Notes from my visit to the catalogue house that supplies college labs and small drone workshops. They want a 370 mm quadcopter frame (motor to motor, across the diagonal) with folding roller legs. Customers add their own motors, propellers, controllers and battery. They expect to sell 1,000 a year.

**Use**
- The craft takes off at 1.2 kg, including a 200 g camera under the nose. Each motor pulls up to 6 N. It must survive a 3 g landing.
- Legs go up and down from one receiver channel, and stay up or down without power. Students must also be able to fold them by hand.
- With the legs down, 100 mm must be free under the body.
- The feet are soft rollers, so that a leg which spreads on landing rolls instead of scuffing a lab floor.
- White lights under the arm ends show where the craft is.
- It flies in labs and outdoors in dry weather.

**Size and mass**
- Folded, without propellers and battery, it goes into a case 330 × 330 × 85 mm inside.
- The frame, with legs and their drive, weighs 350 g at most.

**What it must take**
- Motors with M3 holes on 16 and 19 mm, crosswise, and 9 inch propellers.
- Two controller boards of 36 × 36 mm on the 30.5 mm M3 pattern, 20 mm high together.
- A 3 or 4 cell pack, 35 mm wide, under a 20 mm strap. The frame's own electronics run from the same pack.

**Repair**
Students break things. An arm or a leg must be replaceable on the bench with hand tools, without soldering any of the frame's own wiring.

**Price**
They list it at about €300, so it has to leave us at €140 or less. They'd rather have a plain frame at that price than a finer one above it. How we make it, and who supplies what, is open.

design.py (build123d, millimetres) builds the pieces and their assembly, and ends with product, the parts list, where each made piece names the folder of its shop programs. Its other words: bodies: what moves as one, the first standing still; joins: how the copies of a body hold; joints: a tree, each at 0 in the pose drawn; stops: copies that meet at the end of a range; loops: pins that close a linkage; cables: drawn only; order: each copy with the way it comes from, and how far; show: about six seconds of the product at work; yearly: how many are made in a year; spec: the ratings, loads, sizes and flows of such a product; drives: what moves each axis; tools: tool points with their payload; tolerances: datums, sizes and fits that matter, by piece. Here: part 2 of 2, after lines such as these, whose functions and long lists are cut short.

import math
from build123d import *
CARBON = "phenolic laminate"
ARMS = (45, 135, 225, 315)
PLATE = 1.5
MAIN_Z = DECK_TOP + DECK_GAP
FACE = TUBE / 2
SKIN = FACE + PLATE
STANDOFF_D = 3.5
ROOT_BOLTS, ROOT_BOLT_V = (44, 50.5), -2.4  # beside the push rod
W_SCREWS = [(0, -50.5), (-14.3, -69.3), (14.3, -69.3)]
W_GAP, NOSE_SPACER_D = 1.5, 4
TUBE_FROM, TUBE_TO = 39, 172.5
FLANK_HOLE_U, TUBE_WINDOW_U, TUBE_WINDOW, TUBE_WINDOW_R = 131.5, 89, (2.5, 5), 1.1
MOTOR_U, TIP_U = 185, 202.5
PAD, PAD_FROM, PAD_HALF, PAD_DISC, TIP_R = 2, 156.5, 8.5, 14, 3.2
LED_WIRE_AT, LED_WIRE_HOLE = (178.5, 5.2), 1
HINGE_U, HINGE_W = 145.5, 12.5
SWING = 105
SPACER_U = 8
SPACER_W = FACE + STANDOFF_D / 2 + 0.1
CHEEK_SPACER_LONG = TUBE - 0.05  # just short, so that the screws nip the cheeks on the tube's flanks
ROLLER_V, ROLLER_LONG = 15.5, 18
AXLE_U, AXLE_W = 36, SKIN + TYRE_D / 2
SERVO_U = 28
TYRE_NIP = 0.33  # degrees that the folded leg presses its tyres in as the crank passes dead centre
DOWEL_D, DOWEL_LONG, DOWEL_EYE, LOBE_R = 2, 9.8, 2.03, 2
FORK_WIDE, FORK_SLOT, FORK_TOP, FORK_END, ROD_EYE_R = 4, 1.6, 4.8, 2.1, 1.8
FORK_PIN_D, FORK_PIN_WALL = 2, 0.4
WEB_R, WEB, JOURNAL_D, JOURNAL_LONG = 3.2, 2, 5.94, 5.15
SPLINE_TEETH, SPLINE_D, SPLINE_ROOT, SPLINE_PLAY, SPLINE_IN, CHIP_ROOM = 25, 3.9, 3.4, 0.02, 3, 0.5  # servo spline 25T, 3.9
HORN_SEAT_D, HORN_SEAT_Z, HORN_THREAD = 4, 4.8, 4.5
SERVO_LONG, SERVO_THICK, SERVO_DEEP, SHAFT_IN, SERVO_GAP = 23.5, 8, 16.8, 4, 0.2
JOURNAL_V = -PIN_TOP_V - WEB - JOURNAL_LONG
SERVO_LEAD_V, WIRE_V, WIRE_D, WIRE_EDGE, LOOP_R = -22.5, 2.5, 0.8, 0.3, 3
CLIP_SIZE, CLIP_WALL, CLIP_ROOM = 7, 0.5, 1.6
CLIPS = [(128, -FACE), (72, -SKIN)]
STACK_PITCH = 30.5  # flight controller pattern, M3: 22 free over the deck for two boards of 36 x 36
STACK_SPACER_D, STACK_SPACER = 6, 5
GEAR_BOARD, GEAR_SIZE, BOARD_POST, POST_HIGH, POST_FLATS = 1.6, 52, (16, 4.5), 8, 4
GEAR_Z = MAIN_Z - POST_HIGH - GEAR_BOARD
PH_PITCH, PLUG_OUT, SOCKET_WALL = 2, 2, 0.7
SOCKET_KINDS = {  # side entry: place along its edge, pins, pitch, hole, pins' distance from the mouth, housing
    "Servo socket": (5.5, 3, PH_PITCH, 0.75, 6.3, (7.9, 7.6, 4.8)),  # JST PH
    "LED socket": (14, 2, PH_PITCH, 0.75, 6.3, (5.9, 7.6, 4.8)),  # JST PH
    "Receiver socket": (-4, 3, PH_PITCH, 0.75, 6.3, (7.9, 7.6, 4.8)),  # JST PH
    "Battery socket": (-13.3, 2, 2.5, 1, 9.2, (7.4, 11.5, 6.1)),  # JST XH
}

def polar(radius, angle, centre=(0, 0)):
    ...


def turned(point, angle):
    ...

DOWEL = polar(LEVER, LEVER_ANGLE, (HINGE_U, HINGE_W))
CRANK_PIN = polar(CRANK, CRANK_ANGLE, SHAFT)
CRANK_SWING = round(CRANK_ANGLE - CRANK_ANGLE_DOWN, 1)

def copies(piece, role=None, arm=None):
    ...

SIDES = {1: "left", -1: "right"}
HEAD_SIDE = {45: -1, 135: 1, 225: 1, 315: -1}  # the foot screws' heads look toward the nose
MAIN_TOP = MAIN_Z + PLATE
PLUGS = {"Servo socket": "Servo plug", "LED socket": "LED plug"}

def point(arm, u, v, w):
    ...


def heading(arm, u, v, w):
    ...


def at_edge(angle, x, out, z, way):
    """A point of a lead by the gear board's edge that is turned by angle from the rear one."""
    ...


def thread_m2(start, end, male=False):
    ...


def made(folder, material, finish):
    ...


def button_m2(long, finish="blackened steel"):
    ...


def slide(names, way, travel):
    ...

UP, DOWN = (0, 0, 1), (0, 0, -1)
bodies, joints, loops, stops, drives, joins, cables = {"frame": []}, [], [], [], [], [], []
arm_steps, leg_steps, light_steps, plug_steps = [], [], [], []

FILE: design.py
for n, arm in enumerate(ARMS, 1):
    of = lambda piece, role=None: copies(piece, role, arm)
    axis, outward = heading(arm, 0, 1, 0), heading(arm, 1, 0, 0)
    toward = lambda way: heading(arm, 0, way, 0)
    leg, crank, rod = f"leg {n}", f"crank {n}", f"rod {n}"

    bodies[leg] = [*of("Leg plate"), *of("Hinge bush"), *of("Dowel"), *of("Foot spacer"), *of("Screw M2x12"), *of("Locknut M2", "foot"),
                   *of("Axle"), *of("Collar"), *of("Screw M3x6", "left axle"), *of("Screw M3x6", "right axle")]
    bodies[crank] = [*of("Servo shaft"), *of("Servo crank"), *of("Screw M2x5", "crank"), *of("Screw M2.5x3")]
    bodies[rod] = [*of("Push rod"), *of("Rod end"), *of("Fork pin")]
    joints += [
        {"name": crank, "type": "hinge", "on": "frame", "moves": crank, "at": point(arm, SERVO_U, JOURNAL_V + JOURNAL_LONG / 2, 0), "axis": axis, "range": [0, CRANK_SWING]},
        {"name": rod, "type": "hinge", "on": crank, "moves": rod, "at": point(arm, CRANK_PIN[0], 0, CRANK_PIN[1]), "axis": axis},
        {"name": leg, "type": "hinge", "on": "frame", "moves": leg, "at": point(arm, HINGE_U, 0, HINGE_W), "axis": axis, "range": [-TYRE_NIP, SWING]}]
    loops.append({"between": [rod, leg], "at": point(arm, DOWEL[0], 0, DOWEL[1]), "axis": axis})
    stops.append({"joint": leg, "at": SWING, "between": [of("Leg plate")[0], of("Cheek spacer")[1]]})
    stops += [{"joint": crank, "at": end, "between": [*of("Servo crank"), *of("Root insert")]} for end in (0, CRANK_SWING)]
    joins += [[insert, *of("Arm tube"), "glue"] for insert in (*of("Root insert"), *of("Tip insert"))]
    joins += [[*of(piece), plate, how] for plate in of("Leg plate") for piece, how in (("Hinge bush", "press"), ("Axle", "glue"))]
    joins += [[pin, *of(piece), "press"] for pin in of("Fork pin") for piece in ("Rod end", "Push rod")]
    joins += [[*of("Crank bush"), *of("Root insert"), "press"]]
    joins += [[clip, under, "glue"] for clip, under in zip(of("Cable clip"), (*of("Arm tube"), "Main plate-1"))]
    joins += [[led, *of("LED board"), "solder"] for led in of("LED")]
    light_steps += [{"group": f"light {n}", "steps": [{"put": of("LED board")}, slide(of("LED"), UP, 3)]}, slide([f"@light {n}"], UP, 5)]
    drives.append({"joint": crank, "by": [*of("Servo"), *of("Servo shaft")], "rated": 0.1, "peak": 0.3, "speed": 350, "brake": False})

    roller_steps = []
    for way, side in SIDES.items():
        roller = f"{side} roller {n}"
        bodies[roller] = [*of("Tyre", side), *of("Hub half", side)]
        joints.append({"name": roller, "type": "hinge", "on": leg, "moves": roller, "at": point(arm, AXLE_U, way * ROLLER_V, AXLE_W), "axis": axis})
        joins += [[hub, *of("Tyre", side), "glue"] for hub in of("Hub half", side)] + [[*of("Hub half", side), "glue"]]
        roller_steps += [
            slide(of("Collar", side), toward(way), 18),
            {"group": roller, "steps": [{"put": of("Tyre", side)}, *[slide([hub], toward(half), 12) for hub, half in zip(of("Hub half", side), SIDES)]]},
            slide([f"@{roller}"], toward(way), 18),
            slide(of("Screw M3x6", f"{side} axle"), toward(way), 15)]

    arm_steps += [
        {"group": f"bearing {n}", "steps": [{"put": of("Root insert")}, slide(of("Crank bush"), toward(-1), 12)]},
        {"group": f"arm {n}", "steps": [
            {"put": of("Arm tube")},
            slide(of("Tip insert"), outward, 20),
            slide([f"@bearing {n}"], heading(arm, -1, 0, 0), 18),
            slide(of("Servo crank"), axis, 10),
            slide([*of("Servo"), *of("Servo shaft")], toward(-1), 10),
            slide(of("Screw M2x5", "crank"), axis, 12),
            slide(of("Screw M2x5", "servo"), toward(-1), 8),
            {"put": of("Push rod"), "path": [heading(arm, 0, 2, 0), heading(arm, -150, 0, 0)]},
            slide(of("Screw M2.5x3"), axis, 5)]},
        slide([f"@arm {n}"], UP, 20)]
    leg_steps += [
        {"group": f"leg {n}", "steps": [
            {"put": of("Leg plate", "right")},
            slide([*of("Hinge bush"), *of("Axle"), *of("Foot spacer"), *of("Dowel")], axis, 22),
            slide(of("Rod end"), axis, 10),
            slide(of("Leg plate", "left"), axis, 20),
            slide(of("Screw M2x12"), toward(HEAD_SIDE[arm]), 14),
            slide(of("Locknut M2", "foot"), toward(-HEAD_SIDE[arm]), 5),
            *roller_steps,
            slide(of("Hinge pin"), axis, 12)]},
        slide([f"@leg {n}"], UP, 30),
        slide(of("Fork pin"), toward(-1), 10),
        slide(of("Cheek key", "right"), toward(-1), 4),
        slide(of("Cheek key", "left"), axis, 4),
        {"group": f"cheek {n}", "steps": [
            {"put": of("Cheek", "right")},
            slide(of("Cheek spacer"), axis, 5),
            slide(of("Screw M2x5", "right"), toward(-1), 8)]},
        slide([f"@cheek {n}"], toward(-1), 14),
        slide(of("Cheek", "left"), axis, 5),
        slide([*of("Screw M2x5", "left"), *of("Screw M2.5x6", "left hinge")], axis, 8),
        slide(of("Screw M2.5x6", "right hinge"), toward(-1), 8)]
    edge = arm - ARMS[0]
    plug_steps.append(slide([*of("Servo plug"), *of("LED plug")], [*polar(1, edge + 90), 0], 8))

    # The servo's flat lead drops through the main plate, and comes back to its plug in a slack loop
    via = lambda at, way: ["frame", point(arm, *at), heading(arm, *way)]
    plug_z, inward = GEAR_Z + GEAR_BOARD + SOCKET_KINDS["LED socket"][5][2] / 2, (-1, 0, 0)
    servo_end, plug_x = SERVO_U + SHAFT_IN - SERVO_LONG, SOCKET_KINDS["Servo socket"][0]
    drop = (servo_end - LOOP_R, SERVO_LEAD_V)
    drop_x, drop_y = turned(drop, ARMS[1])
    cables.append({"d": 1, "finish": "black rubber", "through": [
        via((servo_end, SERVO_LEAD_V, 0), inward), via((*drop, -LOOP_R), DOWN), via((*drop, 1 - SKIN), DOWN),
        at_edge(edge - 90, drop_x, drop_y + LOOP_R - GEAR_SIZE / 2, MAIN_Z + 1 - LOOP_R, (0, 1)),
        at_edge(edge - 90, drop_x, PLUG_OUT + LOOP_R, MAIN_Z + 1 - LOOP_R, (0, 1)),
        at_edge(edge - 90, (drop_x + plug_x) / 2, PLUG_OUT + 2 * LOOP_R, plug_z + 2, (-1, 0)),
        at_edge(edge - 90, plug_x, PLUG_OUT + LOOP_R, plug_z, (0, -1)),
        at_edge(edge - 90, plug_x, PLUG_OUT, plug_z, (0, -1))]})

    # The LED board comes with its leads and plug. They lie outside the tube, in clips on the motor's side, away from all that moves
    for way in SIDES:
        lift, flank = CLIP_WALL + CLIP_ROOM / 2 + way * WIRE_D / 2, FACE + WIRE_D
        pin_x = SOCKET_KINDS["LED socket"][0] - way * PH_PITCH / 2
        cables.append({"d": WIRE_D, "finish": "red rubber" if way > 0 else "black rubber", "through": [
            via((LED_WIRE_AT[0], way * LED_WIRE_AT[1], FACE), DOWN),
            *([via((LED_WIRE_AT[0], 0, 1), (0, 1, 0))] if way < 0 else []),
            via((TUBE_TO, flank, 1.5 - lift), inward),
            via((PAD_FROM + 2, flank, -1.5 - lift), inward),
            via((HINGE_U + SPACER_U - 1, flank, -FACE - lift), (-0.6, -0.5, -0.6)),
            via((HINGE_U, WIRE_V, -SPACER_W - STANDOFF_D / 2 - lift), inward),
            *[via((u + end * CLIP_SIZE, WIRE_V, w - lift), inward) for u, w in CLIPS[:1] for end in (0.5, -0.5)],
            via((TUBE_WINDOW_U, WIRE_V, -SKIN - lift), inward),
            via((ROOT_BOLTS[1], WIRE_V, -SKIN - lift), inward),
            at_edge(edge, pin_x + 2 * LOOP_R, PLUG_OUT + 2 * LOOP_R + way * WIRE_D, plug_z, (-1, 0)),
            at_edge(edge, pin_x, PLUG_OUT, plug_z, (0, -1))]})

sockets = [socket for name in SOCKET_KINDS for socket in copies(name)]
joins += [[socket, "Gear board-1", "solder"] for socket in sockets]
joins += [[plug, socket, "press"] for name in PLUGS for plug, socket in zip(copies(PLUGS[name]), copies(name))]  # spring contacts and the housing's detents
joins += [["Battery pad-1", "Deck-1", "glue"]]

order = [
    {"put": ["Main plate-1"]},
    slide(["Nose lip-1"], DOWN, 5),
    slide(copies("Screw M2x5", "lip"), UP, 8),
    slide(copies("Nut M2", "lip"), DOWN, 5),
    slide(["V plate-1"], UP, 5),
    slide(copies("Nose spacer"), UP, 5),
    slide(["W plate-1"], UP, 5),
    slide(copies("Screw M2x8"), UP, 10),
    slide(copies("Nut M2", "W plate"), DOWN, 5),
    slide(copies("Board post"), DOWN, 5),
    slide(copies("Screw M2x5", "post"), UP, 8),
    *arm_steps,
    slide(copies("Standoff"), UP, 12),
    slide(copies("Screw M2x5", "main"), DOWN, 8),
    slide(["Belly plate-1"], UP, 15),
    slide([*copies("Screw M2x5", "belly"), *copies("Screw M2x16")], UP, 18),
    slide(copies("Locknut M2", "root"), DOWN, 6),
    *leg_steps,
    slide(copies("Motor pad"), DOWN, 5),
    slide(copies("Tip spacer"), UP, 12),
    slide(copies("Screw M2.5x6", "pad"), DOWN, 8),
    *light_steps,
    slide([*copies("Screw M3x18"), *copies("Tip screw")], UP, 20),
    slide(copies("Locknut M3", "pad"), DOWN, 8),
    slide(copies("Cable clip"), DOWN, 5),
    {"group": "board", "steps": [{"put": ["Gear board-1"]}, slide(sockets, UP, 6)]},
    slide(["@board"], DOWN, 10),
    slide(copies("Screw M2x5", "board"), DOWN, 8),
    *plug_steps,
    {"group": "deck", "steps": [
        {"put": ["Deck-1"]},
        slide(copies("Screw M3x20"), DOWN, 22),
        slide(copies("Stack spacer", "first"), UP, 20),
        slide(copies("Stack spacer", "second"), UP, 15),
        slide(copies("Locknut M3", "stack"), UP, 10),
        slide(["Battery pad-1"], DOWN, 5)]},
    slide(copies("Deck spacer"), DOWN, 5),
    slide(["@deck"], DOWN, 25),
    slide(copies("Screw M2x40"), DOWN, 42),
]

BLACK, RED, WHITE = "#1c1c1e plastic", "#b8262c anodised aluminium", "#e8e8e4 plastic"
ALUMINIUM, STAINLESS, ACETAL, CRANK_STEEL = "aluminium 6061-T6", "stainless steel 303", "acetal (POM)", "free-cutting steel 11SMnPb30"
SERVO = "8 mm digital wing servo 5 V, 0.3 N m, 270 deg travel, steel gears, 25T spline"
cranks = lambda angle: {f"crank {n}": angle for n in range(1, len(ARMS) + 1)}
rollers = lambda angle: {name: angle for name in bodies if "roller" in name}

product = {
    "name": "370 mm carbon quadcopter frame with folding roller legs",
    "yearly": 1000,
    "pieces": {
        "Main plate": made("main_plate", CARBON, BLACK),
        "Belly plate": made("belly_plate", CARBON, BLACK),
        "Deck": made("deck", CARBON, BLACK),
        "V plate": made("v_plate", CARBON, BLACK),
        "W plate": made("w_plate", CARBON, BLACK),
        "Nose lip": made("nose_lip", CARBON, BLACK),
        "Arm tube": made("arm_tube", CARBON, BLACK),
        "Motor pad": made("motor_pad", CARBON, BLACK),
        "Cheek": made("cheek", CARBON, BLACK),
        "Leg plate": made("leg_plate", "woven carbon-epoxy", BLACK),  # weave along the leg, against swaying sideways
        "Battery pad": made("battery_pad", "foam", "black rubber"),
        "Root insert": made("root_insert", ALUMINIUM, "#1c1c1e anodised aluminium"),
        "Tip insert": made("tip_insert", "PA6", BLACK),
        "LED board": made("led_board", "FR4", BLACK),
        "Gear board": made("gear_board", "FR4", BLACK),
        "Standoff": made("standoff", ALUMINIUM, RED),
        "Cheek spacer": made("cheek_spacer", ALUMINIUM, "aluminium"),
        "Cheek key": made("cheek_key", STAINLESS, "stainless steel"),
        "Tip spacer": made("tip_spacer", ALUMINIUM, RED),
        "Deck spacer": made("deck_spacer", ALUMINIUM, RED),
        "Nose spacer": made("nose_spacer", ALUMINIUM, RED),
        "Hinge pin": made("hinge_pin", STAINLESS, "stainless steel"),
        "Hinge bush": made("hinge_bush", ACETAL, WHITE),
        "Foot spacer": made("foot_spacer", ACETAL, WHITE),
        "Axle": made("axle", ALUMINIUM, "#1c1c1e anodised aluminium"),
        "Collar": made("collar", ACETAL, BLACK),
        "Hub half": made("hub_half", "ASA", "#d8bc1e plastic"),
        "Tyre": made("tyre", "foam", "black rubber"),
        "Push rod": made("push_rod", "stainless spring steel 301", "stainless steel"),
        "Rod end": made("rod_end", ALUMINIUM, "#1c1c1e anodised aluminium"),
        "Crank bush": made("crank_bush", "brass C360", "brass"),
        "Servo crank": made("servo_crank", CRANK_STEEL, "nickel"),
        "Servo": {"bought": SERVO, "material": "aluminium", "finish": "black paint", "grams": 8.3},
        "Servo shaft": {"bought": SERVO, "material": "steel", "finish": "steel", "grams": 0.5,
                        "threads": [thread_m2([0, 0, SERVO_GAP + SPLINE_IN], [0, 0, SERVO_GAP + SPLINE_IN - HORN_THREAD])]},
        "Board post": {"bought": f"nylon hexagon standoff M2x{POST_HIGH}, tapped through", "material": "PA6", "finish": BLACK, "grams": 0.1,
                       "threads": [thread_m2([0, 0, POST_HIGH], [0, 0, 0])]},
        "Stack spacer": {"bought": f"nylon spacer M3 {STACK_SPACER_D}x{STACK_SPACER}", "material": "PA6", "finish": BLACK, "grams": 0.12},
        "LED": {"bought": "white LED 5050, 60 mA", "material": "PA6", "finish": "#f2f2ee plastic", "grams": 0.08},
        "Battery socket": {"bought": "JST S2B-XH-A power input socket 3 A", "material": "PA6", "finish": WHITE, "grams": 0.4},
        "Receiver socket": {"bought": "JST S3B-PH-K socket 2 A", "material": "PA6", "finish": WHITE, "grams": 0.25},
        "Servo socket": {"bought": "JST S3B-PH-K socket 2 A", "material": "PA6", "finish": WHITE, "grams": 0.25},
        "Servo plug": {"bought": "JST PHR-3 plug 2 A", "material": "PA6", "finish": WHITE, "grams": 0.2},
        "LED socket": {"bought": "JST S2B-PH-K socket 2 A", "material": "PA6", "finish": WHITE, "grams": 0.15},
        "LED plug": {"bought": "JST PHR-2 plug 2 A", "material": "PA6", "finish": WHITE, "grams": 0.15},
        "Cable clip": {"bought": f"self-adhesive nylon cable clip {CLIP_SIZE}x{CLIP_SIZE}", "material": "PA6", "finish": BLACK, "grams": 0.08},
        "Fork pin": {"bought": f"slotted spring pin ISO 8752 {FORK_PIN_D}x{FORK_WIDE}", "material": "spring steel", "finish": "blackened steel", "grams": 0.06},
        "Dowel": {"bought": f"needle roller DIN 5402 {DOWEL_D}x{DOWEL_LONG}", "material": "bearing steel 100Cr6", "finish": "steel", "grams": 0.24},
        "Screw M2x5": button_m2(5),
        "Screw M2x8": button_m2(8, "stainless steel"),
        "Screw M2x12": button_m2(12),
        "Screw M2x16": button_m2(16),
        "Screw M2x40": {"bought": "ISO4762 M2x40", "finish": "blackened steel"},
        "Screw M2.5x3": {"bought": "ISO7380 M2.5x3", "finish": "blackened steel"},
        "Screw M2.5x6": {"bought": "ISO7380 M2.5x6", "finish": "blackened steel"},
        "Screw M3x6": {"bought": "ISO7380 M3x6", "finish": "blackened steel"},
        "Tip screw": {"bought": "ISO7380 M2.5x6", "finish": "stainless steel"},
        "Screw M3x18": {"bought": "ISO7380 M3x18", "finish": "blackened steel"},
        "Screw M3x20": {"bought": "ISO7380 M3x20", "finish": "blackened steel"},
        "Nut M2": {"bought": "ISO4032 M2", "finish": "blackened steel"},
        "Locknut M2": {"bought": "ISO10511 M2", "finish": "blackened steel"},
        "Locknut M3": {"bought": "ISO10511 M3", "finish": "blackened steel"},
    },
    "bodies": bodies,
    "joins": joins,  # every screw without a locknut also takes medium threadlocker
    "joints": joints,
    "loops": loops,
    "stops": stops,  # folded, the tyres lie on the belly plate
    "drives": drives,
    "tools": [{"on": "W plate-1", "at": [0, W_SCREWS[1][1], MAIN_TOP + 2 * PLATE + W_GAP], "payload_kg": 0.2}],  # a camera
    # Battery rail: 11 to 17 V, 1.6 A, through a 3 A fuse. The buyer brings it to J1 of the gear board by a lead from the speed controller's
    # pads for the 3 or 4 cell pack, whose plug is the isolator. Motors, their leads, pack and receiver don't come with the frame.
    # 5 V rail, 3 A, from the board's step-down converter: the gear controller U2, and each LED board (0.13 A) by two wires at J7 to J10.
    # Servo rail, 5 V, 2.4 A at most, switched by Q1: each servo (0.6 A stalled; driver and position sensor are inside it)
    # by a three-core lead at J3 to J6, with a pulse output and a current shunt of its own.
    # Signal: U2 reads the receiver's gear channel at J2; the buyer sets its failsafe to lower the legs.
    # U2 learns each servo's two end points from the rise in current at the crank's stops, so the spline may go on any tooth near the middle of its travel.
    # It cuts the servo rail after every move, after 3 s at most, and when any servo draws over 0.4 A for 0.3 s; it moves nothing at power-up.
    # The legs are moved in the air or by hand: the servos don't lift a laden craft off its belly.
    "cables": cables,
    "order": order,
    "tolerances": {"Cheek spacer": {"datums": [[0.4 * STANDOFF_D, 0, 0]], "features": [{"at": [0.4 * STANDOFF_D, 0, CHEEK_SPACER_LONG], "place": 0.02}]}},
    "show": [
        {"move": cranks(CRANK_SWING), "seconds": 2.2},
        {"move": rollers(540), "light": True, "seconds": 1.6},
        {"move": cranks(0), "seconds": 2.2}],
    "spec": {
        "grams": 300,
        "volts": 14.8,
        "mates": [["Deck-1", f"holes {STACK_PITCH}"]],
        "work": [{"drive": "crank 1", "by": "motor", "out": "leg 1", "travel": SWING, "newtons": 15, "rated": 100}],
        "loads": [  # full thrust of a motor; a 3 g landing on the horns
            {"on": "Motor pad-1", "newtons": 6, "way": list(DOWN), "at": point(ARMS[0], MOTOR_U, 0, -FACE - PAD)},
            {"joint": "leg 1", "newton_metres": 0.35}],
    },
}
